**Kick-off: cordless pool cleaning robot**

Owners of small private pools want the floor cleaned without a hose, a mains cable or an evening with a pole. We need a robot that they drop in, leave alone and lift out. Planned volume is 40,000 a year. Factory cost, including bought parts and labour, should stay under €45.

**What it must do**
- Clean flat or gently sloping floors (up to 15°) of up to 100 m², at depths down to 3 m, and turn back at walls by itself.
- Run 130 minutes on a charge.
- Keep leaves and sand down to 0.2 mm.
- Open for emptying and rinsing without tools.
- Drain within a minute of being lifted out.

**Limits**
- Ready to use, it must fit our 400 × 400 × 260 mm carton.
- Dry mass under 4 kg.
- The lifting point must carry 100 N, because people will pull it out full of water.
- Label ratings: 11.1 V, 28 W, IP68.

**What it must fit**
- It charges from our stock charger: 12.6 V, 1.8 A, with a 5.5 × 2.1 mm barrel plug.

**Environment and safety**
- It spends its life in chlorinated water and lies in full sun between uses.
- The 5.6 mm child's finger probe of IEC 61032 must not reach anything that a motor turns.

Please come back with a layout, the main sizing, a process for every piece and an honest list of what still has to be tested. Processes and suppliers are open.

**Design reasoning**

## What 28 W and 3 m of water allow

Running 130 minutes at 28 W takes 61 Wh. The charger's 12.6 V means three lithium cells in series. At 3 m the water presses with 0.029 MPa, or about 550 N on a lid sealed on a 154 mm circle. Every shaft that leaves the dry room is a possible leak and a cost.

## Moving without driven wheels

| Layout | Sealed shafts | Verdict |
|---|---|---|
| Suction pump and two driven wheels | 3 | At an estimated 3.5 N weight in water and 0.3 friction, the wheels grip with 1.05 N. A 15° slope takes 0.9 N. It needs more ballast and gearing |
| One pump with a swivelling outlet | 2 | Still needs a second motor, plus gears and a diverter |
| Two pumps facing opposite ways, one running | 2 | Chosen: suction and drive from one motor at a time |

One pump should move 105 L/min, an estimate still to be tested. Through about 860 mm² of open nozzle that leaves at 2 m/s, and 1.75 kg/s × 2 m/s gives 3.5 N. The nozzles point 17° upward, so 3.3 N pushes the robot along and 1 N presses it down. A hinged flap shuts the idle nozzle, so water cannot bypass the filter through it.

## Getting everything under 260 mm

The pack is 55 mm high. Under the motors it would lift the 230 mm robot to about 285 mm, so it stands beside them in one sealed drum. The pumps sit on the drum's roof, 75 mm apart, under a dome.

A 3 mm lid, clamped at its edge, would bow 2.3 mm at full depth (p·r⁴/64D, r = 74 mm, E = 2,300 MPa). Half-posts on lid and roof therefore meet after 0.2 mm. The lid's 2.5 mm ring lies in a 1.9 mm groove, a squeeze of 24%.

## A path that does not repeat

Four free wheels stand in a diamond. The front and rear ones are 0.8 mm higher, so the robot rocks on the side wheels. The high jet tips it forward with an estimated 0.2 N m, which puts 0.2/0.143 = 1.4 N on the leading wheel. Only that wheel steers. At 3° of toe the radius is 143/tan 3° = 2.7 m, always to the same hand, so the way back differs from the way out. The owner can turn the forks by up to 40° more for small pools.

## Knowing when a wall is there

A bumper switch would need wires through the dry wall. Instead the handle is a hollow vane: drag leans it while the robot travels, and its trapped air rights it at a stop. A magnet in its leg is read by a Hall sensor through the drum's wall. A random timer also reverses the robot.

## Dirt in, water out

Two 100 × 16 mm mouths draw water at about 0.6 m/s. Each lies beside its brush, so the leading pair covers 175 mm of width. Silicone flaps hold the catch when the pump stops. Above the tray lies a ring of 180 µm mesh with about 400 cm² clear of its frame, where the flow slows to 0.04 m/s. The shell's ribs press its rim 1 mm into a sponge strip. Four hand latches hold the halves together; their chamfered hooks draw the shell down.

Two umbrella valves drain the tray. Suction shuts them, and the water's weight opens them.

## What turns, and what turns it

| Axis | Needs | Has |
|---|---|---|
| Impeller, 46 mm | 7.7 W in the water (1.75 L/s × 0.45 m) | 0.058 N m × 335 rad/s = 19.4 W, so the pump, with its seals' drag, must reach 40% efficiency |
| End forks | Little: the wheel stands under its pivot | 40 N spring × 0.3 × 7 mm × 2 faces = 0.17 N m of friction |
| Handle, flaps, wheels | Drag, buoyancy or flow | Plain pins, no drive |

The impeller sits straight on the motor's shaft, in the motor's own bearings. Two greased lip seals close each shaft. An aluminium plate in thermal grease spreads the motor's heat over the water-swept roof.

## Lifting 100 N

The grip is weakest in its middle: 11.5 mm high, 8 mm thick and partly hollow, with a section modulus of about 149 mm³. As a simple beam over 190 mm it sees 100 × 190/4/149 = 32 MPa, against about 70 MPa for glass-filled PP. Each leg's pin sits in a cup under the shell, so lifting presses the cup upward and leaves its screws unloaded. The top half weighs about 20 N of the 100, so about 80 N hangs below the seam, 20 N per latch.

## Pieces, materials, processes

At 40,000 a year a 45 s cycle fills 500 press hours, so one single-cavity tool per large moulding is enough. Bosses, ribs and hinges then cost no extra operation.

| Pieces | Material | Process and what it asks |
|---|---|---|
| Tray, shell, dome, nozzle frames, forks, ballast cover | ASA, for the sun | Injection moulded; draft, and slides for cross holes |
| Handle halves, impellers | PP-GF30 | Moulded; two like halves welded into a handle |
| Latches, outlet flaps, hubs, pivot cups | Acetal | Moulded; low friction without grease |
| Tyres | TPE | Moulded over the hubs |
| Motor housing, lid, boot ring | PC-ABS V0, flame-retardant round the cells | Moulded |
| Inlet guards; pump casings, flap retainers | PC; ABS | Moulded |
| Light pipe | PC | Moulded |
| Filter frame, brush holders | PP | Moulded; the frame onto its mesh |
| Filter mesh, drain screens | Polyester | Die cut |
| Intake flaps, foam pads | Silicone, foam | Die cut |
| Drain valves, boot, port cap | Silicone | Rubber moulded |
| Axles, pins, electrodes | Stainless 316 | Cold headed |
| Ballast; motor plates | Mild steel; aluminium 5052 | Stamped |
| Main board | FR4 | Reflowed |

The cost aim settles several of these. One fork serves all four places, and pump and nozzle parts fit either end by a half turn. The motors are brushed and have no encoders, and the shafts are not hardened. The pack stays at six cells.

Main bought parts: motors, pack, seals, lid ring, wave springs, brush strips, switch, socket, lamp, leak pins, magnets and stainless screws.

## Making it sink, but only just

The drum displaces about 1.3 L. Two steel plates, 0.41 kg together, make the robot sink: they weigh 4 N, more than the 3.5 N expected for the whole robot in water. They lie low and off centre, opposite the battery, in a dry pocket with a welded cover.

## Wiring, assembly, service

All leads stay inside the drum and none crosses a joint. Motor and pack leads are 20 AWG.

1. Weld in the ballast, pull in the drain valves and weld on their screens. Fit flaps, brushes, forks and filter.
2. Fit controls, motors and board to the housing. Push the seals on from outside, then add the pack and lid. Add guards, impellers and casings.
3. Screw the nozzles into the dome and the dome to the shell. Fit handle, cups and pins, then hang the drum from four screws.
4. Set the top half on and pin on the latches.

For service, four latches and four screws free the drum. Three more screws open each pump; its seals lie under the impeller and the guard.

## Check against the brief

| Target | Verdict |
|---|---|
| Carton 400 × 400 × 260 mm | Met: 356 mm across the latches, 230 mm high |
| Under 4 kg | Met by estimate, 3.4 kg; to be weighed |
| 130 min | Met by calculation with a new pack: six cells of 3,000 mAh hold 11.1 V × 6 Ah = 66.6 Wh, or 143 min at the full 28 W. Cells of 2,600 mAh are cheaper and no smaller, but their 57.7 Wh would give only 124 min. The run has still to be timed, and the pack's ageing tested: under 91% of its capacity it falls short at 28 W |
| 11.1 V, 28 W, stock charger | Met: three cells in series, one motor at a time, 5.5 × 2.1 mm socket |
| IP68 at 3 m | To be tested |
| 100 N lift | To be tested: the grip holds by calculation, but weld, pins, latches and shell need a pull test |
| 100 m², turning at walls | To be tested. At an estimated 16 m/min it sweeps 364 m² in 130 min, but along a random path |
| 15° slope | 3.3 N against 0.9 N; to be tested |
| Dirt to 0.2 mm | Met while the pump runs: 180 µm mesh. At rest, sand can fall out where each steering slot stands 2.4 mm open beside its fork, whose bridge must be widened |
| Finger probe | Met: nozzle slots up to 5.4 mm, inlet slots up to 5.3 mm at their narrow side |
| Draining in a minute | Estimated at half a minute; to be tested. Behind the drains' sand weirs 8 mm of water stays, so they need screened slots |
| No tools to empty | Met: four hand latches |
| Chlorine and sun | To be tested, above all acetal in chlorine, the handle in sun and how hot the pack gets there |
| 40,000 a year | Met by the processes chosen: 500 press hours per large moulding, of 8,760 in a year |
| €45 | Not costed. Jet drive, shared parts, plain motors and six cells serve it; parts and labour must be priced before release |

Weak spots that stay open: the seals run on an unhardened shaft and are wear parts; if they wear out early in an endurance test, the shaft must be hardened. The ballast rusts if its cover leaks, so the weld needs a leak test. The steering depends on a small tipping moment that only a pool can confirm; if it fails there, the 0.8 mm step between the wheels must change.

The gravest is where a worn seal can lead: pool water shorts the lithium pack, and its gas bursts the closed drum, which can injure someone. Two pins therefore hang from the main board to 1 mm above the drum's floor, 2.5 mm lower than the cells. When water joins them, the controller stops the motor and blocks charging. On a 15° slope toward the pack, the far cells drop 77 mm × tan 15° = 21 mm against the pins, so the water reaches them first. The drum still needs two more pairs of pins, one at each far corner of the pack, and leaks have to be tested at 15° in every direction as well as level.

The pins let no gas out, and that need is missed. Before release the drum needs a relief valve, one more place to seal, whose bore and opening pressure have to be worked out and tested. The model doesn't have it yet.

design.py (build123d, millimetres) builds the pieces and their assembly, and ends with product, the parts list, where each made piece names the folder of its shop programs. Its other words: bodies: what moves as one, the first standing still; joins: how the copies of a body hold; joints: a tree, each at 0 in the pose drawn; after: joints that move first; holds_by: the pair that keeps a setting, or hand, or load; flexible: thin and springy; stops: copies that meet at the end of a range; followers: pushed along until they touch; rolls: how it runs on the floor; cables: drawn only; order: each copy with the way it comes from, and how far; show: about six seconds of the product at work; comes_out: pulls right out; along: threaded on before the wire is fixed; in_place: wound, tied or threaded where it sits; limbs: a latch, tab or flap that bends as part of its piece; yearly: how many are made in a year; spec: the ratings, loads, sizes and flows of such a product; drives: what moves each axis. Part 1 of 3:

FILE: design.py
"""Cordless pool floor cleaner: two jet pumps under a dome, a filter tray on four free wheels. It travels along y."""
from math import atan2, cos, degrees, exp, hypot, log, radians, sin, sqrt, tan

from build123d import *


# Mouldings and their screws
WALL, DRAFT, ROOT_R = 3, 1, 0.8
BOSS_D, PILOT_D, CLEAR_D = 6.5, 2.3, 3.3  # for 2.9 tapping screws
PRESS, KNURL_L = 0.04, 3  # a steel pin's plain grip in plastic, and the knurl under its head that holds it

# Tray
BODY_R, SEAM_Z = 175, 59
FLOOR_Z, FLOOR_R = 8, 126
BAND_R, BAND_Z = 159, 40
FLANGE_R, ROOF_Z = 168, 51
NOTCH_Y, NOTCH_HALF, NOTCH_KNEE, NOTCH_FLARE, NOTCH_BLEND = 110, 19, 45, (60, 148), 1.5
MOUTH_X, MOUTH_Y, MOUTH_L, MOUTH_W, MOUTH_Z, MOUTH_WALL = 40, 70, 100, 16, 27, 2.5  # each mouth lies beside its brush, so that the leading one is open
CLAMP_Y, CLAMP_PITCH, CLAMP_COLLAR_D, CLAMP_GRIP = 54, 44, 5.3, 1.25
KEY_T, KEY_R, FILTER_LUG_W, FILTER_LUG_R, FILTER_LUG_Z = 2.4, 171, 10, 171, 60.2
INTAKE_FLAP_L, INTAKE_FLAP_W, INTAKE_FLAP_T, RETAINER_W, RETAINER_T = 110, 34, 1.5, 10.6, 2
DRAIN_AT, DRAIN_RING, DRAIN_HOLE, DRAIN_STEM, DRAIN_D = (78, 28), 11.5, 9, 4, 38
WEIR_BORE, WEIR_Z, SCREEN_D = 43, 18, 47
DRAIN_TIP_D, DRAIN_TIP_Z = 2.4, 9  # the end of a valve's stud, whose sprue stays on as a pull tail until the valve is fitted
# the ballast lies off centre, against the battery, so that the robot rests level in water
BALLAST_AT, BALLAST_L, BALLAST_W, BALLAST_T, BALLAST_R = (-20, 23), 116, 38, 6, 6
POCKET_PLAY, POCKET_WALL, POCKET_Z, COVER_T, COVER_LIP = 0.7, 2, 24.8, 2.2, 1.2
BRUSH_X, BRUSH_Y, BRUSH_L = -32.5, 102, 105
BRUSH_PRESS, BRISTLE_BEND, BRISTLE_SET = 1, 7.4, 3  # the free bristles reach BRUSH_PRESS below the tyres, and bend on this radius
TROUGH_W, TROUGH_Z, BRUSH_BACK, BRUSH_BACK_Z, BRISTLE_W = 8, 13, (3, 4.5), 8.3, 1.6
BRUSH_EAR_X, BRUSH_EAR_Y, BRUSH_EAR_T = 36, 89, 2

# Wheels and forks
WHEEL_D, WHEEL_W, END_WHEEL_Y, SIDE_WHEEL_X = 40, 16, 143, 140
HUB_D, AXLE_D, AXLE_L, AXLE_HEAD = 34, 4, 26, (7, 1.3)
AXLE_Z = WHEEL_D / 2
FORK_HALF, FORK_GAP, CHEEK_R, CHEEK_RELIEF = 13, 8.6, 14.5, 2.2
LOBE_Y, LOBE_R, FORK_RIB = 20, 7, 1.6
# Steering: the end wheels stand ROCK higher than the side wheels. The jet, high on the dome, tips the robot with 0.2 N m onto the leading one
# and lifts the other, so only the leading wheel steers. Both forks are turned to the same hand, by TOE at their near stop and by up to STEER more.
# Every leg therefore bends to the left of its own travel, on a radius of 2.7 m or less, and the way back never lies on the way out
ROCK, TOE, STEER = 0.8, 3, 40
FORK_TOP = ROOF_Z - ROCK
SPIGOT_D, FORK_PEG_D, FORK_COLLAR_D, FORK_WASHER = 8, 5, 11.6, (4.3, 16, 1.2)
# strip 2 x 0.3 in 3.5 waves: 600 MPa as fitted, and 820 when the washer meets the collar after WAVE_LIFT
SHIM_T, WAVE_BORE, WAVE_D, WAVE_GAP, WAVE_FREE, WAVE_LIFT, WAVE_T = 0.5, 12, 16, 2.4, 3.2, 0.3, 0.3
SPIGOT_L = WALL + SHIM_T + WAVE_GAP

# Latches
LATCH_ANGLES = (45, 135, 225, 315)
LATCH_W, LATCH_T, LATCH_TOP, LATCH_EDGE_R, LATCH_SWING = 26, 3.1, 70, 1, 90
HINGE_R, HINGE_Z, LATCH_PIN_D, LATCH_PIN_L, LATCH_PIN_HEAD = 169, 43.5, 3.5, 33, (6, 1.3)
LUG_IN, LUG_OUT = 13.3, 16.7
SCOOP_R = 171
LEDGE_Z, LEDGE_R, LEDGE_RISE, BEAD_R, BEAD_H = 66, 173, 0.5, 164, 0.85
LEAD_ANGLE, HOOK_LEAD, HOOK_PLAY = 32, 1.9, 0.15  # the chamfers of ledge and hook draw the shell down by up to 1.8
TONGUE_W, TONGUE_T, TONGUE_ROOT, TONGUE_LIFT = 10, 1.3, -1, 5

# Filter
FILTER_R, FILTER_Z, FILTER_T, FILTER_SPOKES = 166, 63.5, 2, 12
MESH_IN, MESH_OUT, MESH_T, MESH_LAP = 100, 163, 0.5, 5  # 180 micron polyester
DISH_R, DISH_Z = 88, 48.5
SPONGE_R, SPONGE_W, SPONGE_T, SPONGE_SQUEEZE = 164.7, 4, 3, 1

# Shell
SIDE_R, SIDE_Z, CHAMFER_R, CHAMFER_Z = 173.5, 90, 164, 103
CROWN_MID, DECK_R, DECK_Z = (123, 121), 80, 130
RECESS_X, RECESS_R, RECESS_Z = 98, 23, 120.5
OPENING_R, SHELL_RIBS = 73, (22.5, 67.5, 90, 112.5, 157.5)
POST_R, POST_ANGLES, POST_Z, POST_D = 66, (0, 115, 180, 305), 154, 10.6  # uneven, so that the dome fits one way only
MOUNT_R, MOUNT_Z, MOUNT_D, MOUNT_PILOT = 88, 114, 12, 4

# Dome and nozzles
DOME_R, DOME_SIDE, DOME_SHOULDER, CAP_R, CAP_Z, DOME_TOP, DOME_WALL = 79, (77.5, 151), (71, 167.3), 56, 176.2, 181, 2.5
VENTS, VENT_D = [(-14 + 6 * k, 30) for k in range(3)], 2
NOZZLE_Y, NOZZLE_Z, NOZZLE_TILT = 86.5, 153, 17
NOZZLE_W, NOZZLE_H, NOZZLE_L, NOZZLE_WALL = 38, 40, 18, 3.5
CLEAT_UP, CLEAT_BACK, CLEAT_W, CLEAT_H = 9, 15, 5, 1.5
NOZZLE_SCREW, NOZZLE_LUG_X, NOZZLE_LUG_T = (-25.5, -62, 156.5), -18.5, 2.5
VANES, VANE_PITCH, VANE_T = 4, 6.4, 1.4  # no slot is wider than 5.4, which stops the 5.6 child's finger of IEC 61032
FLAP_W, FLAP_T, FLAP_LOW, FLAP_HIGH, FLAP_EDGE_R, FLAP_SWING = 33, 2.4, -17.6, 20.3, 0.7, 80
FLAP_PIN_UP, FLAP_PIN_BACK, FLAP_PIN_D, FLAP_PIN_L, KNUCKLE_W, EAR_R = 20.8, 2.5, 2, 30, 20.4, 2.4

# Handle
HANDLE_T, HANDLE_EDGE_R, PANEL_DEPTH, ARCH_Z, ARCH_R, DIP_Z = 8, 0.8, 0.9, 210, 116, 221.5
WING_CREST, WING_TIP, WING_TIP_R = [(41.5, 227.8), (92.5, 216.5), (111, 190)], (119.8, 141.7), 3.5
WELD_LAND, AIR_DEPTH, DOWEL_D, DOWEL_L, DOWEL_ZS = 2.2, 1.7, 2.4, 1.8, (127, 180)
LIP_T, LIP_H, BRIDGE_W = 0.9, 1.1, 4  # shear joints
WING_RIBS, WING_RIB_FIRST, WING_RIB_PITCH, WING_RIB_ANGLE, WING_RIB_T = 6, (53, 212), 13.6, 39, 1.4
LEG_X, LEG_W, LEG_RAIL, RUNG_PITCH = 95, 11, 2.2, 9
PIVOT_Z, PIVOT_D, PIVOT_L, HANDLE_SWING = 113.5, 4, 17.5, 45
MAGNET_DROP, MAGNET_D, MAGNET_L, MAGNET_BOSS_D = 21, 10, 6, 15
CUP_SCREW_Y, CUP_W, CUP_L, CUP_DEPTH = 30, 17.6, 52, 36

# Sealed drive unit; u runs through both motors and v across them
UNIT_TURN, UNIT_R, UNIT_Z, UNIT_TOP, UNIT_FLANGE_R = 45, 77, 60, 119, 82
LID_Z, LID_SCREW_R, LID_SCREWS = 50.5, 85.5, 8
RING_BORE, RING_CORD, GROOVE_W, GROOVE_DEPTH = 152, 2.5, 3.3, 1.9
MOTOR_U, MOTOR_Z, MOTOR_D, MOTOR_L = 37.5, 114, 36, 50  # 545 can motor
MOTOR_PILOT_D, MOTOR_HOLES, MOTOR_TAGS, SHAFT_D, SHAFT_FLAT = 13, 25, 14, 5, 2  # 545 can motor
SHAFT_LEAD_D, SHAFT_LEAD_ANGLE, FLAT_RAMP = 3.5, 30, 1.5  # lead-ins for the seals' lips, to DIN 3760
# Each motor's plate lies in thermal grease on the roof, which the pump's water sweeps: a can stays within 25 K of the pool, the cells within 10 K
PLATE_T, PLATE_R, PLATE_SCREWS = 2, 3, [(26.5, -15), (-28.5, -11), (2.5, 40)]
PLATE_CORNERS = [(-34.5, -20), (31, -20), (33.5, 2), (24.5, 34), (10.5, 52), (-8.5, 64), (-11.5, 32), (-28.5, 18), (-34.5, -4)]
SEAL_Z, SEAL_D, SEAL_H, SEALS = 120, 12, 4, 2  # two lip seals 5 x 12 x 4 on each shaft, with grease between them
CELL_D, CELL_L, PACK_L, PACK_U, PACK_V, PACK_Z = 18.5, 65, 70, 2, -44, 57  # six sleeved 18650 cells
PROP_V, PROP_D, PROP_Z = 12, 11, 85
PAD_W, PAD_L, PAD_T = 32, 56, 5
BOARD_Z, BOARD_R, BOARD_EDGE, BOARD_T = 98, 70.5, 21, 1.6  # its Hall sensor hangs level with the handle's magnet
BOARD_HOLES, BOARD_WINDOW = [(54, 29), (0, 26), (-54, 29), (-22, 60)], (9, 52, 18, 9)
LEAK_AT, LEAK_PIN_D, LEAK_PIN_L, LEAK_PIN_HEAD = [(13, 24), (17, 24)], 1.2, 43.5, (2.4, 1)  # they end 1 above the drum's floor, lower than the cells
SOCKETS = {"J1": (-14, 27), "J2": (-38, 27), "J3": (38, 27), "J4": (-7, 60), "J5": (10, 63), "J6": (26, 59)}
VH_PITCH, VH_DEPTH, VH_HIGH = 3.96, 8.5, 16.5  # JST VH plug in its socket
ELECTRODES, ELECTRODE_Z, ELECTRODE_D, ELECTRODE_L, ELECTRODE_HEAD = [(-52, -36), (52, -36)], 124, 3, 14, (5.5, 1.5)
TOWER_R, TOWER_ANGLE, TOWER_Z, TOWER_L, TOWER_W = 52, 145, 157, 47, 25
BUTTON_X, PORT_X, LAMP_AT, TETHER_AT = -11, 12, (2, 6.2), (2, -7.5)
BOOT_FLANGE, BOOT_SQUEEZE = 2.5, 0.5
BOOT_RING_D, BOOT_SEAT, COLLAR_BORE, COLLAR_H, PIPE_D = 21, 0.8, 11.5, 6, 5.4
PORT_CAP_R, PORT_CAP_T, STRAP_R, STRAP_W, STRAP_END, STRAP_EYE_R, STRAP_SQUEEZE = 7, 2.4, 9.7, 2.6, 35, 4.2, 0.4
TAB_X, TAB_W, TAB_T, TAB_TOP = -3.5, 9, 2.4, 14

# Pumps
PUMP_Z, PUMP_FLOOR, PUMP_TOP, PUMP_WALL = 130.3, 2.5, 165.6, 2.2
PUMP_EARS, PUMP_EAR_R = [(-34.5, 3), (2, -33), (46.5, 2)], 4.2
EYE_D, CAGE_R, CAGE_BARS, KEEPER_BORE = 37, 25, 20, 8.2
# By calculation one pump moves 105 L/min against 0.45 m at 26 W, and its jet pushes with 3.5 N
IMPELLER_D, BLADES, BLADE_H, BLADE_T, BLADE_ANGLE, BLADE_IN_R = 46, 3, 12.8, 1.8, 14, 16
TIP_GAP, BACK_PLATE_T, SHOULDER_Z, STUD_D, STUD_L = 0.8, 2, 143, 3, 11.5
MOTOR_RPM, MOTOR_TORQUE, MOTOR_PEAK = 3200, 0.058, 0.12  # N m at 2.5 A, and at the 5 A that the board allows

HUB_Z = PUMP_Z + PUMP_FLOOR + TIP_GAP
NUT_Z = HUB_Z + BLADE_H + BACK_PLATE_T
SEALS_TOP = SEAL_Z + SEALS * SEAL_H
PUMP_XY = MOTOR_U * cos(radians(UNIT_TURN))
ON_UNIT = Rot(0, 0, UNIT_TURN)
ON_TOWER = Rot(0, 0, TOWER_ANGLE - 90) * Pos(0, TOWER_R, 0)
ON_BOARD = ON_UNIT * Pos(0, 0, BOARD_Z) * Rot(0, 180, 0)
AT_PUMP = Pos(-PUMP_XY, -PUMP_XY, 0)
AT_NOZZLE = Pos(0, -NOZZLE_Y, NOZZLE_Z) * Rot(90 - NOZZLE_TILT, 0, 0)
BOTH_ENDS = [Rot(0, 0, 0), Rot(0, 0, 180)]
AT_LATCHES = [Rot(0, 0, angle) for angle in LATCH_ANGLES]
AT_END_PIVOTS = [end * Pos(0, -END_WHEEL_Y, 0) * Rot(0, 0, TOE) for end in BOTH_ENDS]
AT_SIDE_PIVOTS = [Pos(SIDE_WHEEL_X, 0, 0), Pos(-SIDE_WHEEL_X, 0, 0)]
AT_FORKS = [at * Pos(0, 0, ROCK) for at in AT_END_PIVOTS] + AT_SIDE_PIVOTS
AT_DRAINS = [end * Pos(*DRAIN_AT, 0) for end in BOTH_ENDS]
AT_POSTS = [Rot(0, 0, angle) * Pos(POST_R, 0, 0) for angle in POST_ANGLES]
AT_MOUNTS = [Rot(0, 0, angle) * Pos(MOUNT_R, 0, 0) for angle in LATCH_ANGLES]
AT_LID_SCREWS = [Rot(0, 0, 360 / LID_SCREWS * (k + 0.5)) * Pos(LID_SCREW_R, 0, 0) for k in range(LID_SCREWS)]
AT_CLAMP_SCREWS = [end * Pos(MOUTH_X + CLAMP_PITCH * k, -CLAMP_Y, 0) for end in BOTH_ENDS for k in (-1, 0, 1)]
AT_BRUSH_SCREWS = [end * Pos(BRUSH_X + BRUSH_EAR_X * k, -BRUSH_EAR_Y, 0) for end in BOTH_ENDS for k in (-1, 1)]
AT_CUP_SCREWS = [end * Pos(LEG_X, CUP_SCREW_Y * k, 0) for end in BOTH_ENDS for k in (-1, 1)]
AT_MOTORS = [ON_UNIT * Pos(k * MOTOR_U, 0, 0) for k in (-1, 1)]  # both with the plus tag toward the board
AT_MOTOR_SCREWS = [motor * Pos(k * MOTOR_HOLES / 2, 0, 0) for motor in AT_MOTORS for k in (-1, 1)]
AT_PLATE_SCREWS = [ON_UNIT * Pos(k * (MOTOR_U + x), y, 0) for k in (-1, 1) for x, y in PLATE_SCREWS]
ON_PACK = ON_UNIT * Pos(PACK_U, PACK_V, 0) * Rot(0, 0, -90)
AT_PUMP_SCREWS = [end * AT_PUMP * Pos(x, y, 0) for end in BOTH_ENDS for x, y in PUMP_EARS]
AT_BOARD_SCREWS = [ON_UNIT * Pos(-x, y, 0) for x, y in BOARD_HOLES]
AT_LEAK_PINS = [ON_UNIT * Pos(-x, y, BOARD_Z) for x, y in LEAK_AT]
AT_ELECTRODES = [ON_UNIT * Pos(u, v, 0) for u, v in ELECTRODES]


# ---------------------------------------------------------------- features that many pieces share

def outline(points, plane=Plane.XY):
    """A closed sketch through the points; a pair (through, to) is an arc."""
    with BuildSketch(plane) as sketch:
        with BuildLine():
            here = points[0]
            for step in [*points[1:], points[0]]:
                if isinstance(step[0], tuple):
                    ThreePointArc(here, *step)
                    here = step[1]
                elif step != here:
                    Line(here, step)
                    here = step
        make_face()
    face = sketch.sketch.face()
    return face if face.normal_at().dot(plane.z_dir) > 0 else -face


def oblong(length, width, z=0, radius=0, at=(0, 0)):
    """A rectangle at height z, with round corners or round ends."""
    with BuildSketch(Plane.XY.offset(z)) as sketch:
        with Locations(at):
            if radius >= min(length, width) / 2:
                SlotOverall(length, width)
            elif radius:
                RectangleRounded(length, width, radius)
            else:
                Rectangle(length, width)
    return sketch.sketch


def turn(points, mode=Mode.ADD):
    """Revolves a profile of (r, z) about z."""
    revolve(outline(points, Plane.XZ), Axis.Z, mode=mode)


def peg(d, root, tip, angle=DRAFT, mode=Mode.ADD):
    """A post or cored hole along z, d across at its root and narrowing to its tip."""
    small, base = d - 2 * abs(tip - root) * tan(radians(angle)), Plane.XY.offset(min(root, tip))
    low, high = (d, small) if tip > root else (small, d)
    add(Solid.make_cone(low / 2, high / 2, abs(tip - root), base) if angle else Solid.make_cylinder(d / 2, abs(tip - root), base), mode=mode)


def bore(d, start, end, angle=0):
    peg(d, start, end, angle, Mode.SUBTRACT)


def pilot(mouth, bottom):
    """The hole of a 2.9 tapping screw, with its lead-in."""
    bore(PILOT_D + 0.1, mouth, bottom, 0.55)
    bore(PILOT_D + 0.9, mouth, mouth + (0.5 if bottom > mouth else -0.5), 45)


def drafted(sketch, height, angle=DRAFT, along=(0, 0, 1)):
    """A prism that narrows away from its sketch, in either direction."""
    way = Vector(along) * (1 if height > 0 else -1)
    with BuildPart() as prism:
        extrude(sketch, abs(height), dir=way)
        if angle:
            walls = [face for face in prism.faces() if abs(face.normal_at().dot(way)) < 0.5]
            draft(walls, Plane(sketch.faces()[0].center(), z_dir=way), angle)
    return prism.part


def rib(length, thickness, root, tip, at=(0, 0)):
    """A rib along x."""
    return drafted(oblong(length, thickness, root, at=at), tip - root, 0.6)


def roots(piece, z):
    """The edges where walls, ribs and bosses stand on the face at height z, less the ends of screw holes."""
    level = piece.edges().filter_by(lambda edge: all(abs((edge @ t).Z - z) < 0.01 for t in (0, 0.5, 1)))
    return level.filter_by(lambda edge: not edge.is_closed or edge.length > 4 * PILOT_D)


def cross_hole(d, y, z, x0, x1):
    return Solid.make_cylinder(d / 2, x1 - x0, Plane((x0, y, z), z_dir=(1, 0, 0)))


# ---------------------------------------------------------------- tray

def wheel_notch(grow):
    x, y = NOTCH_FLARE
    with BuildSketch(Plane.XY.offset(FLOOR_Z - 2)) as plan:
        side = [(NOTCH_HALF, -NOTCH_Y), (NOTCH_KNEE, -y), (x, -y), (x, -BODY_R)]
        add(outline([*side, *[(-across, along) for across, along in reversed(side)]]))
        fillet(plan.vertices().filter_by(lambda corner: abs(abs(corner.X) - NOTCH_KNEE) < 0.01), 20)
        fillet(plan.vertices().group_by(Axis.Y)[-1], 14)
        if grow:
            offset(amount=grow, kind=Kind.INTERSECTION)
    return drafted(plan.sketch, ROOF_Z + grow - FLOOR_Z + 2)


def tray_body(inset):
    """The tray's outer form, or the room that lies a wall inside it."""
    w = inset
    with BuildPart() as body:
        turn([(0, FLOOR_Z + w), (FLOOR_R - 0.4 * w, FLOOR_Z + w), ((143.5 - 0.7 * w, 22.8 + 0.7 * w), (BAND_R - 0.4 - w, BAND_Z + 0.4 * w)),
              (BAND_R - w, ROOF_Z + w), (FLANGE_R - 0.4 * w, ROOF_Z + w), (BODY_R - 1.3 * w, SEAM_Z), (BODY_R - 1.3 * w, SEAM_Z + w), (0, SEAM_Z + w)])
        with PolarLocations(0, 4):
            add(wheel_notch(w), mode=Mode.SUBTRACT)
        if not w:
            bowl = body.faces().filter_by(lambda face: face.bounding_box().max.Z < BAND_Z + 0.1)
            fillet([edge for edge in bowl.edges() if edge.geom_type == GeomType.BSPLINE], NOTCH_BLEND)
        with Locations(BOTH_ENDS):
            add(drafted(oblong(BRUSH_L + 4.4 + 2 * w, TROUGH_W + 0.4 + 2 * w, FLOOR_Z - 1, at=(BRUSH_X, -BRUSH_Y)), TROUGH_Z + w - FLOOR_Z + 1), mode=Mode.SUBTRACT)
    return body.part


def latch_lugs():
    front = BODY_R + LATCH_T
    with BuildPart() as lugs:
        with Locations((-(LUG_IN + LUG_OUT) / 2, 0), ((LUG_IN + LUG_OUT) / 2, 0)):
            add(drafted(oblong(LUG_OUT - LUG_IN, 30, SEAM_Z, at=(0, -HINGE_R)), -24, 0.6))
        side = outline([(-163.5, SEAM_Z), (-164, HINGE_Z), ((-165.4, HINGE_Z - 3.4), (-HINGE_R, HINGE_Z - 4.8)), (4.8 - front, HINGE_Z - 4.8),
                        ((1.6 - front, HINGE_Z - 3.4), (0.3 - front, HINGE_Z)), (-front, SEAM_Z)], Plane.YZ)
        extrude(side, LUG_OUT + 1, both=True, mode=Mode.INTERSECT)
    return lugs.part


def mouth(grow):
    """The passage of an intake mouth, or its raised wall."""
    root = FLOOR_Z + 1 if grow else FLOOR_Z
    return drafted(oblong(MOUTH_L + 2 * grow, MOUTH_W + 2 * grow, root, 3 + grow, (MOUTH_X, -MOUTH_Y)), MOUTH_Z - root)


def pocket_plan(grow, z, at=(0, 0)):
    """The outline of the ballast's pocket at its mouth."""
    grow += POCKET_PLAY
    return oblong(BALLAST_L + 2 * grow, BALLAST_W + 2 * grow, z, BALLAST_R + grow, at)


def make_tray():
    floor, lip = FLOOR_Z + WALL, BODY_R - WALL - 0.3
    with BuildPart() as tray:
        add(tray_body(0))
        with Locations(AT_LATCHES):
            add(latch_lugs())
        add(tray_body(WALL), mode=Mode.SUBTRACT)
        # tongue that centres the shell
        turn([(lip - 2.4, SEAM_Z - 2.6), (lip, SEAM_Z - 0.8), (lip - 0.1, SEAM_Z + 2.8), (lip - 0.8, SEAM_Z + 3.5), (lip - 2.2, SEAM_Z + 3.5)])
        # notches that let the top half on one way only, and keep the filter's ribs off the forks' screws
        add(drafted(oblong(KEY_T + 1.8, 8, SEAM_Z + 4, at=(0, -KEY_R)), -3.8, 10), mode=Mode.SUBTRACT)
        with Locations(BOTH_ENDS):
            add(drafted(oblong(8, FILTER_LUG_W + 2, SEAM_Z + 4, at=(FILTER_LUG_R, 0)), FILTER_LUG_Z - SEAM_Z - 4.8, 10), mode=Mode.SUBTRACT)
        with Locations(AT_LATCHES):
            add(cross_hole(LATCH_PIN_D - PRESS, -HINGE_R, HINGE_Z, -LUG_OUT, LUG_OUT), mode=Mode.SUBTRACT)
        # intake mouths and the bosses of their flaps
        with Locations(BOTH_ENDS):
            add(mouth(MOUTH_WALL))
            add(rib(2 * CLAMP_PITCH, 2, floor - 1, MOUTH_Z, (MOUTH_X, -CLAMP_Y)))
            add(mouth(0), mode=Mode.SUBTRACT)
        with Locations(AT_CLAMP_SCREWS):
            peg(BOSS_D + 0.5, floor - 1, MOUTH_Z)
            peg(CLAMP_COLLAR_D, MOUTH_Z, MOUTH_Z + CLAMP_GRIP, 0)
            bore(CLEAR_D, MOUTH_Z, MOUTH_Z + CLAMP_GRIP)
            pilot(MOUTH_Z, floor)
        # the ballast's pocket
        add(drafted(pocket_plan(POCKET_WALL + 0.15, floor - 1, BALLAST_AT), POCKET_Z - floor + 1, 0.6))
        add(drafted(pocket_plan(0, POCKET_Z, BALLAST_AT), floor - POCKET_Z, 0.6), mode=Mode.SUBTRACT)
        # drains: each lies in a weir that keeps the settled sand back and carries a screen
        with Locations(AT_DRAINS):
            peg(SCREEN_D + 2.6, floor - 1, WEIR_Z + 1)
            bore(WEIR_BORE, WEIR_Z + 1, floor, DRAFT)
            bore(SCREEN_D + 0.4, WEIR_Z, WEIR_Z + 1)
        fillet(roots(tray, floor).filter_by(lambda edge: abs(edge.center().X) < NOTCH_Y - 12 and abs(edge.center().Y) < MOUTH_Y + MOUTH_W and hypot(*tuple(edge @ 0.5)[:2]) < FLOOR_R - 3), 0.6)
        with Locations(AT_DRAINS):
            bore(DRAIN_STEM, FLOOR_Z, floor)
            with PolarLocations(DRAIN_RING, 6):
                bore(DRAIN_HOLE, FLOOR_Z, floor)
        # brush bosses
        with Locations(AT_BRUSH_SCREWS):
            peg(BOSS_D + 0.3, floor - 1, FLOOR_Z + 10.5)
            pilot(FLOOR_Z, FLOOR_Z + 8.5)
        # the side forks are pegged straight and screwed tight, each on a pad
        with Locations(AT_SIDE_PIVOTS):
            add(drafted(fork_plan(FORK_TOP), ROCK + 0.5, 0))
            peg(FORK_COLLAR_D, ROOF_Z + 1, FORK_TOP + SPIGOT_L)
            bore(SPIGOT_D + 0.35, FORK_TOP + SPIGOT_L, FORK_TOP, 0.55)
            with Locations((0, LOBE_Y)):
                bore(FORK_PEG_D + 0.3, FORK_TOP, ROOF_Z + WALL)
        # the end forks' pegs run in arc slots; a collar takes side loads and keeps the wave spring from being crushed
        with Locations(AT_END_PIVOTS):
            peg(FORK_COLLAR_D, ROOF_Z + 1, ROOF_Z + SPIGOT_L - WAVE_LIFT)
            bore(SPIGOT_D + 0.35, ROOF_Z + SPIGOT_L - WAVE_LIFT, ROOF_Z, 0.55)
        with BuildSketch(Plane.XY.offset(ROOF_Z)):
            with Locations(AT_END_PIVOTS):
                SlotArc(Edge.make_circle(LOBE_Y, start_angle=90.4, end_angle=90 + STEER - 0.4), FORK_PEG_D + 0.3)
        extrude(amount=WALL, mode=Mode.SUBTRACT)
    return tray.part


def make_latch():
    """Origin on its pin, which runs along x; the face looks to -y. The hook's chamfer draws the ledge down, the tongue snaps over its bead, and the heel stops it open."""
    back, top, ledge, heel = HINGE_R - BODY_R - 0.05, LATCH_TOP - HINGE_Z, LEDGE_Z - HINGE_Z + HOOK_PLAY, ROOF_Z - HINGE_Z
    face, bead, land = back - LATCH_T, HINGE_R - BEAD_R, TONGUE_ROOT - HOOK_LEAD
    hook = [(back, ledge), (HINGE_R - LEDGE_R, ledge), (land, ledge + 0.2), (TONGUE_ROOT, ledge + 0.2 + HOOK_LEAD * tan(radians(LEAD_ANGLE))), (TONGUE_ROOT, top)]
    side = outline([(heel, -3.6), (heel, -1.2), (3.4, -1.2), ((1.9, 3.05), (-2.6, 2.5)), (-3.6, -0.1), (back + 1, -0.1), (back, 0.9), *hook,
                    (face + 3, top), ((face + 0.9, top - 0.9), (face, top - 3)), (face, -0.6), ((face + 0.9, -2.7), (face + 3, -3.6))], Plane.YZ)
    tongue = outline([(land, ledge + LEDGE_RISE + 0.2), (bead - 0.8, ledge + BEAD_H), (bead + 0.4, ledge + BEAD_H), (bead + 1.05, ledge + 0.02), (bead + 2, ledge + 0.02), (bead + 2.8, ledge + 1),
                      (bead + 2.8, ledge + BEAD_H + TONGUE_T), (land, ledge + BEAD_H + TONGUE_T)], Plane.YZ)
    with BuildPart() as latch:
        add(drafted(side, LATCH_W / 2, 0.55, (1, 0, 0)))
        fillet(latch.edges().group_by(Axis.X)[-1].sort_by(Axis.Y)[0], LATCH_EDGE_R)
        add(drafted(tongue, TONGUE_W / 2, 0.55, (1, 0, 0)))
        with Locations(Rot(0, 90, 0)):
            bore(LATCH_PIN_D + 0.45, LATCH_W / 2, 0, 0.55)
        mirror(about=Plane.YZ)
    return latch.part


def pin_profile(d, length, head):
    """A headed pin: the head stands on z = 0 and the shank points down."""
    r, (across, high) = d / 2, head
    return [(0, -length), (r - 0.4, -length), (r, 0.7 - length), (r, 0), (across / 2, 0), (across / 2, high - 0.5), (across / 2 - 0.6, high), (0, high)]


def make_latch_pin():
    with BuildPart() as pin:
        turn(pin_profile(LATCH_PIN_D, LATCH_PIN_L, LATCH_PIN_HEAD))
    return pin.part


def make_axle():
    with BuildPart() as axle:
        turn(pin_profile(AXLE_D, AXLE_L, AXLE_HEAD))
    return axle.part


def make_handle_pin():
    with BuildPart() as pin:
        turn(pin_profile(PIVOT_D, PIVOT_L, AXLE_HEAD))
    return pin.part


def fork_gap():
    """The room between a fork's cheeks."""
    return drafted(oblong(2 * FORK_GAP + 0.9, 120, 0), FORK_TOP - WALL, 0.53)


def fork_plan(z):
    """A fork's bridge, seen from above."""
    rear = LOBE_Y + LOBE_R
    return oblong(2 * FORK_HALF, rear + CHEEK_R, z, at=(0, (rear - CHEEK_R) / 2))


def make_wheel_fork():
    """Origin on the floor under its pivot; the axle runs along x."""
    under, rear, spigot = FORK_TOP - WALL, LOBE_Y + LOBE_R, FORK_TOP + SPIGOT_L
    slant = radians(17)
    cheek = outline([(-CHEEK_R, under + 1), (-CHEEK_R, AXLE_Z), ((0, AXLE_Z - CHEEK_R), (CHEEK_R * cos(slant), AXLE_Z - CHEEK_R * sin(slant))),
                     ((LOBE_Y, AXLE_Z - LOBE_R), (rear, AXLE_Z)), (rear, under + 1)], Plane.YZ.offset(FORK_GAP))
    with BuildPart() as fork:
        add(drafted(cheek, FORK_HALF - FORK_GAP, along=(1, 0, 0)))
        # pockets that leave a rim, ribs and the axle's boss
        with BuildSketch(Plane.YZ.offset(FORK_HALF)):
            with Locations((0, AXLE_Z)):
                Circle(CHEEK_R - FORK_RIB)
                Rectangle(2 * (CHEEK_R - FORK_RIB), under - AXLE_Z, align=(Align.CENTER, Align.MIN))
                Circle(AXLE_D + 0.3, mode=Mode.SUBTRACT)
                Rectangle(2.4, under, align=(Align.CENTER, Align.MIN), mode=Mode.SUBTRACT)
            with Locations((LOBE_Y, under)):
                Rectangle(2 * (LOBE_R - FORK_RIB), 15, align=(Align.CENTER, Align.MAX))
        extrude(amount=-CHEEK_RELIEF, mode=Mode.SUBTRACT)
        with BuildSketch(Plane.YZ.offset(FORK_HALF)):
            with Locations((LOBE_Y, AXLE_Z + 3)):
                SlotOverall(14, 7.5, rotation=90)
        extrude(amount=FORK_GAP - FORK_HALF, taper=DRAFT, mode=Mode.SUBTRACT)
        mirror(about=Plane.YZ)
        add(fork_gap(), mode=Mode.SUBTRACT)
        extrude(fork_plan(under), WALL)
        add(cross_hole(AXLE_D - PRESS, 0, AXLE_Z, -FORK_HALF, FORK_HALF), mode=Mode.SUBTRACT)
        # spigot, screw boss and peg
        peg(SPIGOT_D, FORK_TOP, spigot, 0.6)
        chamfer(fork.edges().group_by(Axis.Z)[-1], 0.4)
        peg(BOSS_D + 1, under, under - 2.2)
        bore(2.7, spigot, under - 0.4)
        with Locations((0, LOBE_Y)):
            peg(FORK_PEG_D, FORK_TOP, FORK_TOP + 2.6, 0)
            bore(2.2, FORK_TOP + 2.6, FORK_TOP - 0.4)
    return fork.part


def hub_rim():
    """The hub's rim, crowned so that it keys the tyre."""
    return [(HUB_D / 2 - 0.6, -WHEEL_W / 2), (HUB_D / 2, 0), (HUB_D / 2 - 0.6, WHEEL_W / 2)]


def make_wheel_hub():
    inner, half, boss = HUB_D / 2 - 2.4, WHEEL_W / 2, AXLE_D + 0.3
    with BuildPart() as hub:
        turn([(0, 0), (HUB_D / 2, 0), hub_rim()[2], (inner, half), (inner - 0.2, 1), (boss + 0.2, 1), (boss, half + 0.3), (0, half + 0.3)])
        with PolarLocations((inner + boss) / 2, 6):
            add(rib(inner - boss + 1.6, 1.5, 0.5, half - 1))
        fillet(roots(hub, 1), 0.5)
        bore(AXLE_D + 0.3, 0, half + 0.3)
        mirror(about=Plane.XY)
    return hub.part


def make_tyre():
    r, half = WHEEL_D / 2, WHEEL_W / 2
    with BuildPart() as tyre:
        turn([*hub_rim(), (r - 2.2, half), ((r - 0.85, half - 0.55), (r - 0.25, half - 1.9)), ((r, 0), (r - 0.25, 1.9 - half)), ((r - 0.85, 0.55 - half), (r - 2.2, -half))])
    return tyre.part


def make_intake_flap():
    """Origin under its middle screw; it reaches toward -y."""
    with BuildPart() as flap:
        extrude(oblong(INTAKE_FLAP_L, INTAKE_FLAP_W, 0, 3, (0, 6 - INTAKE_FLAP_W / 2)), INTAKE_FLAP_T)
        with GridLocations(CLAMP_PITCH, 0, 3, 1):
            bore(CLAMP_COLLAR_D + 0.2, 0, INTAKE_FLAP_T)
    return flap.part


def make_flap_retainer():
    with BuildPart() as retainer:
        extrude(oblong(INTAKE_FLAP_L, RETAINER_W, 0, 2), RETAINER_T)
        with GridLocations(0, RETAINER_W - 2.6, 1, 2):
            add(rib(INTAKE_FLAP_L - 6, 1.2, RETAINER_T, RETAINER_T + 2.5))
        fillet([edge for wire in retainer.faces().filter_by_position(Axis.Z, RETAINER_T, RETAINER_T).sort_by(SortBy.AREA)[-1].inner_wires() for edge in wire.edges()], 0.5)
        with GridLocations(CLAMP_PITCH, 0, 3, 1):
            bore(CLEAR_D, 0, RETAINER_T)
    return retainer.part


def make_drain_valve():
    """An umbrella valve: its disc lies under z = 0 and its bulb is pulled through the floor by a tail, which is then snipped off. It is thin enough to empty the robot in about half a minute."""
    r = DRAIN_STEM / 2
    with BuildPart() as valve:
        turn([(0, -2), (3, -2), (5, -1), (DRAIN_D / 2, -0.7), (DRAIN_D / 2, 0), (r, 0), (r, WALL), (r + 0.7, WALL), (r + 0.7, WALL + 0.6), (r - 0.7, WALL + 3.5), (DRAIN_TIP_D / 2, DRAIN_TIP_Z), (0, DRAIN_TIP_Z)])
    return valve.part


def make_drain_screen():
    """A disc of the filter's mesh."""
    with BuildPart() as screen:
        peg(SCREEN_D, 0, MESH_T, 0)
    return screen.part


def make_ballast():
    with BuildPart() as ballast:
        extrude(oblong(BALLAST_W, BALLAST_L, 0, BALLAST_R), BALLAST_T)
    return ballast.part


def make_ballast_cover():
    """Origin on the pocket's rim. Its lip makes a watertight shear weld in the pocket's mouth, and keeps the plates down."""
    with BuildPart() as cover:
        extrude(pocket_plan(-0.02, 0), -COVER_LIP)
        extrude(pocket_plan(-1.4, 0), -COVER_LIP, mode=Mode.SUBTRACT)
        extrude(pocket_plan(POCKET_WALL, 0), COVER_T)
        chamfer(cover.edges().group_by(Axis.Z)[-1], 0.8)
        chamfer(cover.faces().sort_by(Axis.Z)[0].outer_wire().edges(), 0.4)
    return cover.part


def make_brush_holder():
    """Origin on the tray's underside, in the middle of the brush; its ears point to +y. The strip's back lies on its ledges, under the tray."""
    reach = BRUSH_Y - BRUSH_EAR_Y
    with BuildPart() as holder:
        add(drafted(oblong(BRUSH_L + 4, TROUGH_W, -BRUSH_EAR_T, 1), TROUGH_Z - FLOOR_Z + BRUSH_EAR_T))
        with BuildSketch(Plane.XY.offset(-BRUSH_EAR_T)):
            with Locations((-BRUSH_EAR_X, 3), (BRUSH_EAR_X, 3)):
                Rectangle(11, reach - 3, align=(Align.CENTER, Align.MIN))
                with Locations((0, reach - 3)):
                    Circle(5.5)
                    Circle(CLEAR_D / 2, mode=Mode.SUBTRACT)
        extrude(amount=BRUSH_EAR_T)
        add(drafted(oblong(BRUSH_L + 0.6, BRUSH_BACK[0] + 0.4, TROUGH_Z - FLOOR_Z), BRUSH_BACK_Z - TROUGH_Z), mode=Mode.SUBTRACT)
        extrude(oblong(BRUSH_L + 0.3, BRISTLE_W + 0.3, -BRUSH_EAR_T), TROUGH_Z - FLOOR_Z, mode=Mode.SUBTRACT)
    return holder.part


def make_filter_frame():
    under, rest = FILTER_Z - FILTER_T, ROOF_Z + WALL + SPONGE_T - SPONGE_SQUEEZE
    inner, outer = MESH_IN + MESH_LAP, MESH_OUT - MESH_LAP
    with BuildPart() as frame:
        # dish under the drive unit, and the rim that the shell's ribs press into the sponge seal
        turn([(0, DISH_Z - FILTER_T), (DISH_R + 1.1, DISH_Z - FILTER_T), (MESH_IN - 1.9, under), (inner, under), (inner, FILTER_Z), (MESH_IN - 3, FILTER_Z), (DISH_R, DISH_Z), (0, DISH_Z)])
        turn([(outer, under), (FILTER_R - 2.3, under), (FILTER_R - 2.1, rest), (FILTER_R - 0.2, rest), (FILTER_R, FILTER_Z), (outer, FILTER_Z)])
        with PolarLocations(0, FILTER_SPOKES, 180 / FILTER_SPOKES):
            add(Solid.make_box(outer - inner + 2, 6, FILTER_T, Plane((inner - 1, -3, under))))
            add(rib(FILTER_R - MESH_IN + 3.6, 1.6, under + 0.5, rest + SPONGE_SQUEEZE + 0.2, ((FILTER_R + MESH_IN - 6) / 2, 0)))
        # lugs that clock it in the tray, and tabs to lift it by
        with Locations(BOTH_ENDS):
            add(drafted(oblong(FILTER_LUG_R - FILTER_R + 1, FILTER_LUG_W, FILTER_Z, at=((FILTER_LUG_R + FILTER_R - 1) / 2, 0)), FILTER_LUG_Z - FILTER_Z))
            add(rib(20, 2, FILTER_Z - 0.3, FILTER_Z + 13, (0, MESH_IN - 1.7)))
        with Locations((0, 0, FILTER_Z - MESH_T)):
            add(make_filter_mesh(), mode=Mode.SUBTRACT)
    return frame.part


def make_filter_mesh():
    with BuildPart() as mesh:
        with BuildSketch():
            Circle(MESH_OUT)
            Circle(MESH_IN, mode=Mode.SUBTRACT)
        extrude(amount=MESH_T)
    return mesh.part


# ---------------------------------------------------------------- shell, dome, nozzles and handle

def shell_form(inset):
    w, low = inset, SEAM_Z - inset
    with BuildPart() as form:
        turn([(0, low), (BODY_R - w, low), (BODY_R - w, SEAM_Z), (SIDE_R - w, SIDE_Z - 0.35 * w), (CHAMFER_R - 0.6 * w, CHAMFER_Z - 0.85 * w),
              ((CROWN_MID[0] - 0.3 * w, CROWN_MID[1] - 0.95 * w), (DECK_R, DECK_Z - w)), (0, DECK_Z - w)])
    return form.part


def channel_plan(half, z):
    return outline([(half, -BODY_R - 10), (half, -SCOOP_R), ((0, half - SCOOP_R), (-half, -SCOOP_R)), (-half, -BODY_R - 10)], Plane.XY.offset(z))


def handle_recess(grow):
    with BuildPart() as recess:
        with Locations((RECESS_X, 0)):
            peg(2 * (RECESS_R + grow) + 1, DECK_Z + 4, RECESS_Z - grow, 2)
        bore(2 * (DECK_R + 1.5 - grow), RECESS_Z - 4, DECK_Z + 5, DRAFT)
    return recess.part


def shell_body(inset):
    """The shell's outer form, or the room that lies a wall inside it."""
    with BuildPart() as border:
        turn([(0, SEAM_Z), (BODY_R + LATCH_T, SEAM_Z), (SIDE_R + LATCH_T, SIDE_Z + 0.5), (CHAMFER_R + 1.4, CHAMFER_Z + 1.4), (CHAMFER_R - 14, CHAMFER_Z + 8.4), (0, CHAMFER_Z + 8.4)])
        add(drafted(channel_plan(LUG_OUT + 0.3, SEAM_Z), 60, 0.6), mode=Mode.INTERSECT)
    with BuildPart() as channel:
        if inset:
            add(drafted(channel_plan(LUG_IN + 0.6 + inset, LEDGE_Z + 50), -50 - inset * (LEDGE_Z - FILTER_Z) / WALL, 0.6))
        else:
            # its floor is the ledge, chamfered to lead the hook in
            add(drafted(channel_plan(LUG_IN + 0.6, LEDGE_Z + 50), -53, 0.6))
            extrude(outline([(0, LEDGE_Z), (-LEDGE_R, LEDGE_Z), (-LEDGE_R - 4 / tan(radians(LEAD_ANGLE)), LEDGE_Z - 4), (0, LEDGE_Z - 4)], Plane.YZ), LUG_OUT, both=True, mode=Mode.SUBTRACT)
    with BuildPart() as body:
        add(shell_form(inset))
        with Locations(AT_LATCHES):
            if not inset:
                add(border.part)
                add(drafted(oblong(2 * LUG_IN + 0.2, 8, LEDGE_Z + 1, at=(0, -BODY_R - 3.9)), SEAM_Z - LEDGE_Z - 2, 0.6) - shell_form(0), mode=Mode.SUBTRACT)
            add(channel.part, mode=Mode.SUBTRACT)
        with Locations(BOTH_ENDS):
            add(handle_recess(inset), mode=Mode.SUBTRACT)
    return body.part


def shell_rib():
    """A rib under the crown that runs down the wall and bears on the filter's rim."""
    with BuildPart() as web:
        add(rib(2 * BODY_R, 2.4, DECK_Z, FILTER_Z))
        extrude(outline([(MOUNT_R + 8, 126), (MOUNT_R + 9, 119), (150, 100), (FILTER_R - 4.5, 88), (FILTER_R - 3.5, FILTER_Z), (BODY_R - 1.6, FILTER_Z), (SIDE_R - 1.5, SIDE_Z - 0.5),
                         (CHAMFER_R - 1, CHAMFER_Z - 1.3), (CROWN_MID[0], CROWN_MID[1] - 1.6)], Plane.XZ), 2, both=True, mode=Mode.INTERSECT)
    return web.part


def make_shell():
    under, lip = DECK_Z - WALL, DOME_R - DOME_WALL - 0.3
    slot = (RECESS_Z - PIVOT_Z) * tan(radians(HANDLE_SWING)) + HANDLE_T / 2 / cos(radians(HANDLE_SWING))
    with BuildPart() as bead:
        extrude(outline([(0.7 - BEAD_R, LEDGE_Z), (-BEAD_R, LEDGE_Z + BEAD_H), (-BEAD_R - 0.5, LEDGE_Z + BEAD_H), (-BEAD_R - 1.2, LEDGE_Z + LEDGE_RISE), (-HINGE_R - 1, LEDGE_Z + LEDGE_RISE),
                         (-LEDGE_R, LEDGE_Z)], Plane.YZ), LATCH_W / 2 - 3, both=True)
    with BuildPart() as key:
        add(drafted(oblong(KEY_T, 5.4, SIDE_Z + 3, at=(0, -KEY_R)), SEAM_Z - SIDE_Z - 2.5, 0.6))
        add(shell_form(WALL / 2), mode=Mode.INTERSECT)
    stop_face = [(slot - 1.3, RECESS_Z - WALL), (slot - 1.3, RECESS_Z - 1.3), (slot, RECESS_Z)]
    with BuildPart() as leg_slot:
        extrude(outline([*stop_face, *[(-y, z) for y, z in reversed(stop_face)]], Plane.YZ.offset(LEG_X)), LEG_W / 2 + 0.5, both=True)
    with BuildPart() as shell:
        add(shell_body(0))
        add(shell_body(WALL), mode=Mode.SUBTRACT)
        with Locations(AT_LATCHES):
            add(bead.part)
        with Locations([end * Rot(0, 0, angle) for end in BOTH_ENDS for angle in SHELL_RIBS]):
            add(shell_rib())
        # the key for the tray's notch
        add(key.part)
        # the opening for the pumps, with the lip that centres the dome
        bore(2 * OPENING_R, under, DECK_Z)
        turn([(OPENING_R, DECK_Z), (lip, DECK_Z), (lip - 0.2, DECK_Z + 1.8), (lip - 0.9, DECK_Z + 2.5), (OPENING_R + 0.4, DECK_Z + 2.5)])
        with Locations(BOTH_ENDS):
            add(Solid.make_box(NOZZLE_W + 0.6, 15, 10, Plane((-NOZZLE_W / 2 - 0.3, -DOME_R - 0.5, under - 1))), mode=Mode.SUBTRACT)
            add(leg_slot.part, mode=Mode.SUBTRACT)
        # hollow posts that carry the dome
        with Locations(AT_POSTS):
            add(Solid.make_box(OPENING_R - POST_R + 1, POST_D - 1, WALL, Plane((0, 0.5 - POST_D / 2, under))))
            peg(POST_D, under, POST_Z)
            bore(POST_D - 3.6, under, POST_Z - 2.5, DRAFT)
            bore(CLEAR_D, POST_Z - 2.5, POST_Z)
        # bosses for the drive unit and the pivot cups
        with Locations(AT_MOUNTS):
            peg(BOSS_D + 1, under + 0.3, MOUNT_Z)
            pilot(MOUNT_Z, under - 0.7)
        with Locations(AT_CUP_SCREWS):
            peg(BOSS_D + 0.3, under - 1.7, RECESS_Z - WALL)
            pilot(RECESS_Z - WALL, RECESS_Z + 4.2)
    return shell.part


def dome_form(inset):
    w, low = inset, DECK_Z - inset
    sphere = (CAP_R ** 2 + (DOME_TOP - CAP_Z - 0.4) ** 2) / (2 * (DOME_TOP - CAP_Z - 0.4)) - w
    on_cap = lambda r: (r, DOME_TOP - w - sphere + sqrt(sphere ** 2 - r ** 2))
    seam = [on_cap(CAP_R - 0.5)] if w else [(CAP_R, CAP_Z), on_cap(CAP_R - 0.3)]
    with BuildPart() as form:
        turn([(0, low), (DOME_R - w, low), (DOME_R - w, DECK_Z), (DOME_SIDE[0] - w, DOME_SIDE[1] - 0.1 * w), ((DOME_SHOULDER[0] - 0.76 * w, DOME_SHOULDER[1] - 0.65 * w), seam[0]),
              *seam[1:], (on_cap(CAP_R / 2), on_cap(0))])
    return form.part


def control_well(grow):
    """The recess round the button and the charging socket."""
    return ON_TOWER * drafted(oblong(TOWER_L + 1.7 + 2 * grow, TOWER_W + 1.7 + 2 * grow, DOME_TOP + 1, TOWER_W), TOWER_Z - DOME_TOP - 3)


def nozzle_window():
    foot = Plane.XZ.offset(NOZZLE_H) * oblong(NOZZLE_W + 1.5, NOZZLE_L + 4, at=(0, -NOZZLE_L / 2 - 2))
    return AT_NOZZLE * drafted(foot, 1.5 * NOZZLE_H + 0.15, 0.6, (0, 1, 0))


def make_dome():
    at_lugs, lug_z = [end * Pos(*NOZZLE_SCREW[:2], 0) for end in BOTH_ENDS], NOZZLE_SCREW[2]
    with BuildPart() as collar:
        add(control_well(2))
        with Locations(AT_POSTS):
            peg(BOSS_D + 0.8, DOME_TOP, POST_Z)
        # bosses for the nozzles' lugs, and square lands for their cleats
        with Locations(at_lugs):
            peg(BOSS_D + 0.6, DOME_TOP, lug_z)
        with Locations(AT_NOZZLES):
            add(drafted(oblong(NOZZLE_W + 24, NOZZLE_H / 2, 0.3 - CLEAT_BACK, at=(0, CLEAT_UP + CLEAT_W)), CLEAT_BACK, 0))
        add(dome_form(DOME_WALL / 2), mode=Mode.INTERSECT)
    with BuildPart() as dome:
        add(dome_form(0))
        add(dome_form(DOME_WALL), mode=Mode.SUBTRACT)
        add(collar.part)
        add(control_well(0), mode=Mode.SUBTRACT)
        with Locations(BOTH_ENDS):
            add(nozzle_window(), mode=Mode.SUBTRACT)
        with Locations(AT_POSTS):
            pilot(POST_Z, POST_Z + 15)
        with Locations(at_lugs):
            pilot(lug_z, lug_z + 9.5)
        with Locations(VENTS):
            bore(VENT_D, CAP_Z - 2, DOME_TOP)
    return dome.part


def nozzle_lug():
    """The slotted lug by which a nozzle is screwed up into the dome, in the nozzle's coordinates."""
    x, y, z = NOZZLE_SCREW
    with BuildPart() as lug:
        with BuildSketch(Plane.XY.offset(z - NOZZLE_LUG_T)):
            add(outline([(NOZZLE_LUG_X, y - 7.6), (x + 2.5, y - 7.6), (x - 4, y - 4.3), (x - 4, y + 4.3), (NOZZLE_LUG_X, y + 4.3)]))
            with Locations((x - 3, y)):
                SlotCenterToCenter(6, CLEAR_D, mode=Mode.SUBTRACT)
        extrude(amount=NOZZLE_LUG_T)
    return AT_NOZZLE.inverse() * lug.part


def make_nozzle_frame():
    """Origin in the middle of its mouth; the jet leaves along z, and y is up."""
    top, side = NOZZLE_H / 2, NOZZLE_W / 2
    with BuildPart() as frame:
        add(drafted(oblong(NOZZLE_W, NOZZLE_H, 0, 1.5), -NOZZLE_L, 0.6))
        add(drafted(oblong(NOZZLE_W - 2 * NOZZLE_WALL, NOZZLE_H - 2 * NOZZLE_WALL, 0, 1.5), -NOZZLE_L, 0.6), mode=Mode.SUBTRACT)
        # rebates for the flap's ears, and the knuckle between them
        with Locations([(k * (side + KNUCKLE_W / 2 + 1) / 2, top, 0) for k in (-1, 1)]):
            add(drafted(oblong(side - KNUCKLE_W / 2 + 1, 3.8), -FLAP_PIN_BACK - EAR_R - 0.3, 0.6), mode=Mode.SUBTRACT)
        add(cross_hole(2 * EAR_R - 0.3, FLAP_PIN_UP, -FLAP_PIN_BACK, -KNUCKLE_W / 2, KNUCKLE_W / 2))
        add(Solid.make_box(KNUCKLE_W, 1.8, 2 * EAR_R - 0.4, Plane((-KNUCKLE_W / 2, FLAP_PIN_UP - 1.8, 0.2 - FLAP_PIN_BACK - EAR_R))))
        add(cross_hole(FLAP_PIN_D - PRESS / 2, FLAP_PIN_UP, -FLAP_PIN_BACK, -side, side), mode=Mode.SUBTRACT)
        # cleats that lie between the dome's wall and the pump's duct, and vanes that keep a finger out
        for x in (side - 1, -side - CLEAT_H):
            add(Solid.make_box(CLEAT_H + 1, CLEAT_W, NOZZLE_L - CLEAT_BACK, Plane((x, CLEAT_UP - CLEAT_W / 2, -NOZZLE_L))))
        with GridLocations(VANE_PITCH, 0, VANES, 1):
            add(drafted(oblong(VANE_T, NOZZLE_H - NOZZLE_WALL, -NOZZLE_L), NOZZLE_L - 2, 0.6))
        add(nozzle_lug())
    return frame.part


def flap_tail(back, up):
    """Where a point of the fully open flap lies when it is shut, as (y, z) of the nozzle."""
    a = radians(FLAP_SWING)
    return FLAP_PIN_UP + up * cos(a) + back * sin(a), -FLAP_PIN_BACK + up * sin(a) - back * cos(a)

def flap_ear():
    """An ear's side view; its tail stops the open flap on the nozzle's roof."""
    roof, y, z = NOZZLE_H / 2 - FLAP_PIN_UP, FLAP_PIN_UP, -FLAP_PIN_BACK
    return [(y - EAR_R + 0.1, FLAP_T), (y - EAR_R, z), ((y - EAR_R * 0.6, z - EAR_R * 0.8), (y + EAR_R * 0.28, z - EAR_R * 0.96)), flap_tail(2.4, roof), flap_tail(4.1, roof), flap_tail(4.1, roof + 1.2),
            (y + 2.2, FLAP_T - 1), (y + 1.2, FLAP_T)]


def make_outlet_flap():
    """In the nozzle's coordinates."""
    ear_in = KNUCKLE_W / 2 + 0.3
    with BuildPart() as flap:
        extrude(oblong(FLAP_W, FLAP_HIGH - FLAP_LOW, 0, 1.5, (0, (FLAP_HIGH + FLAP_LOW) / 2)), FLAP_T)
        fillet(flap.edges().group_by(Axis.Z)[-1], FLAP_EDGE_R)
        for x in (ear_in, -FLAP_W / 2):
            extrude(outline(flap_ear(), Plane.YZ.offset(x)), FLAP_W / 2 - ear_in)
        add(cross_hole(FLAP_PIN_D + 0.25, FLAP_PIN_UP, -FLAP_PIN_BACK, -FLAP_W / 2, FLAP_W / 2), mode=Mode.SUBTRACT)
    return flap.part


def on_arch(x, above=0):
    return x, ARCH_Z - ARCH_R + sqrt((ARCH_R + above) ** 2 - x ** 2)


def wing_plan():
    """Both wings and the grip between them, in x and height."""
    with BuildSketch() as plan:
        with BuildLine():
            for start, ends in (((0, DIP_Z), WING_CREST), (on_arch(0), [on_arch(LEG_X - 3)])):
                heading = (1, 0)
                for end in [*ends, WING_TIP]:
                    arc = TangentArc(start, end, tangent=heading)
                    start, heading = end, arc % 1
            Line((0, DIP_Z), on_arch(0))
        make_face()
        fillet(plan.vertices().sort_by(Axis.Y)[0], WING_TIP_R)
        mirror(about=Plane.YZ)
    return plan.sketch


def wing_panel():
    return outline([on_arch(23, 1.6), ((42, 218.6), (63.5, 221.8)), ((85, 215), (102.5, 199)), ((112.3, 176), (116.2, 149.5)), (115, 146.6), ((102.8, 155.3), on_arch(90.3, 1.6)), (on_arch(58, 1.6), on_arch(23, 1.6))])


def air_rooms(grow):
    """Four rooms, each sealed by itself; the legs run on through the wings as solid stays, and a bridge parts the grip."""
    with BuildSketch() as rooms:
        add(wing_plan())
        offset(amount=grow - WELD_LAND)
        with Locations((-LEG_X, ARCH_Z), (LEG_X, ARCH_Z)):
            Rectangle(LEG_W - 2 * grow, ARCH_R + 30, mode=Mode.SUBTRACT)
        with Locations((0, ARCH_Z)):
            Rectangle(BRIDGE_W - 2 * grow, ARCH_R, mode=Mode.SUBTRACT)
    return rooms.sketch


def magnet_plan(grow, x):
    return oblong(MAGNET_L + 0.3 + 2 * grow, MAGNET_D + 0.2 + 2 * grow, at=(x, PIVOT_Z - MAGNET_DROP))


def handle_hollows(grow):
    """The air rooms, magnet pockets and dowel holes in a half's weld face."""
    reach = MAGNET_L / 2 + 0.15 + grow
    with BuildPart() as hollows:
        extrude(air_rooms(grow), AIR_DEPTH + grow, dir=(0, 0, 1))
        extrude(magnet_plan(LIP_T + grow, -LEG_X), LIP_H + 0.2 + grow)
        for x in (-LEG_X, LEG_X):
            add(cross_hole(MAGNET_D + 0.2 + 2 * grow, PIVOT_Z - MAGNET_DROP, 0, x - reach, x + reach))
            add(cross_hole(PIVOT_D + 0.3, PIVOT_Z, 0, x - LEG_W / 2 - 1, x + LEG_W / 2 + 1))
        with Locations([(-LEG_X, z) for z in DOWEL_ZS]):
            peg(DOWEL_D + 0.2 + 2 * grow, 0, DOWEL_L + 0.2 + grow, 0)
    return hollows.part


def make_handle_half():
    """One of two like halves, its weld face on z = 0; x runs across it and y is the height above the floor. The air shut in between them rights the handle in water.
    The halves are welded ultrasonically, square to that face: closed lips on the +x side of each shear into the rooms and the magnet pocket of the other."""
    half, tail = HANDLE_T / 2, PIVOT_Z - MAGNET_DROP
    left, right, top_rung = LEG_X - LEG_W / 2, LEG_X + LEG_W / 2, PIVOT_Z + 3.5 * RUNG_PITCH + 0.7
    with BuildSketch(Plane.XY.offset(half)) as panels:
        add(wing_panel())
        with Locations(Location(WING_RIB_FIRST, WING_RIB_ANGLE)):
            with Locations([(0, -WING_RIB_PITCH * k) for k in range(WING_RIBS)]):
                Rectangle(120, WING_RIB_T, mode=Mode.SUBTRACT)
        with Locations([(LEG_X, PIVOT_Z + RUNG_PITCH * k) for k in (1, 2, 3)]):
            Rectangle(LEG_W - 2 * LEG_RAIL, RUNG_PITCH - 1.4)
        add(outline([(left + LEG_RAIL, top_rung), (right - LEG_RAIL, top_rung), (right - LEG_RAIL, 155.5), (left + LEG_RAIL, 164)]))
        mirror(about=Plane.YZ)
    with BuildPart() as handle:
        add(drafted(wing_plan(), half, 2))
        fillet(handle.edges().group_by(Axis.Z)[-1], HANDLE_EDGE_R)
        for k in (-1, 1):
            add(drafted(outline([(k * left, tail), (k * right, tail), (k * right, 160), (k * left, 171)]), half, 2))
        for x in (left, -right):
            add(cross_hole(MAGNET_BOSS_D, tail, 0, x, x + LEG_W))
        split(bisect_by=Plane.XY, keep=Keep.TOP)
        extrude(panels.sketch, PANEL_DEPTH, dir=(0, 0, -1), mode=Mode.SUBTRACT)
        add(handle_hollows(0), mode=Mode.SUBTRACT)
        with Locations([(LEG_X, z) for z in DOWEL_ZS]):
            peg(DOWEL_D, 0, -DOWEL_L, 5)
        # the lips
        with BuildSketch(Plane.XY.offset(-LIP_H)):
            add(air_rooms(0))
            add(air_rooms(-LIP_T), mode=Mode.SUBTRACT)
            split(bisect_by=Plane.YZ, keep=Keep.TOP)
        extrude(amount=LIP_H + AIR_DEPTH, dir=(0, 0, 1))
        with BuildSketch():
            add(magnet_plan(LIP_T, LEG_X))
            add(magnet_plan(0, LEG_X), mode=Mode.SUBTRACT)
        extrude(amount=-LIP_H)
    return handle.part


def make_pivot_cup():
    """Origin in the middle of its rim; it hangs under the handle's recess and drains through its floor."""
    with BuildPart() as cup:
        add(drafted(oblong(CUP_W, CUP_L, 0, 3.5), -CUP_DEPTH, 0.6))
        extrude(oblong(10, 2 * CUP_SCREW_Y + 10, -WALL, 4.9), WALL)
        add(drafted(oblong(LEG_W + 1.4, CUP_L - 5.2, 0, 1), 2.2 - CUP_DEPTH, 0.6), mode=Mode.SUBTRACT)
        fillet(roots(cup, 2.2 - CUP_DEPTH), 0.6)
        bore(2, -CUP_DEPTH, 2.2 - CUP_DEPTH)
        with GridLocations(0, 2 * CUP_SCREW_Y, 1, 2):
            bore(CLEAR_D, -WALL, 0)
        add(cross_hole(PIVOT_D - PRESS, 0, PIVOT_Z - RECESS_Z + WALL, -CUP_W, CUP_W), mode=Mode.SUBTRACT)
    return cup.part


# ---------------------------------------------------------------- sealed drive unit

def housing_form(inset):
    """The motor housing's drum and control tower, or the room inside them."""
    with BuildPart() as form:
        peg(2 * (UNIT_R - inset), UNIT_Z, UNIT_TOP - inset)
        fillet(form.edges().sort_by(Axis.Z)[-1], 4.5 - inset)
        with Locations(ON_TOWER):
            add(drafted(oblong(TOWER_L + 1.6 - 2 * inset, TOWER_W + 1.6 - 2 * inset, UNIT_TOP - 4, TOWER_W), TOWER_Z - inset - UNIT_TOP + 4))
        if not inset:
            chamfer(form.edges().group_by(Axis.Z)[-1], 0.7)
    return form.part
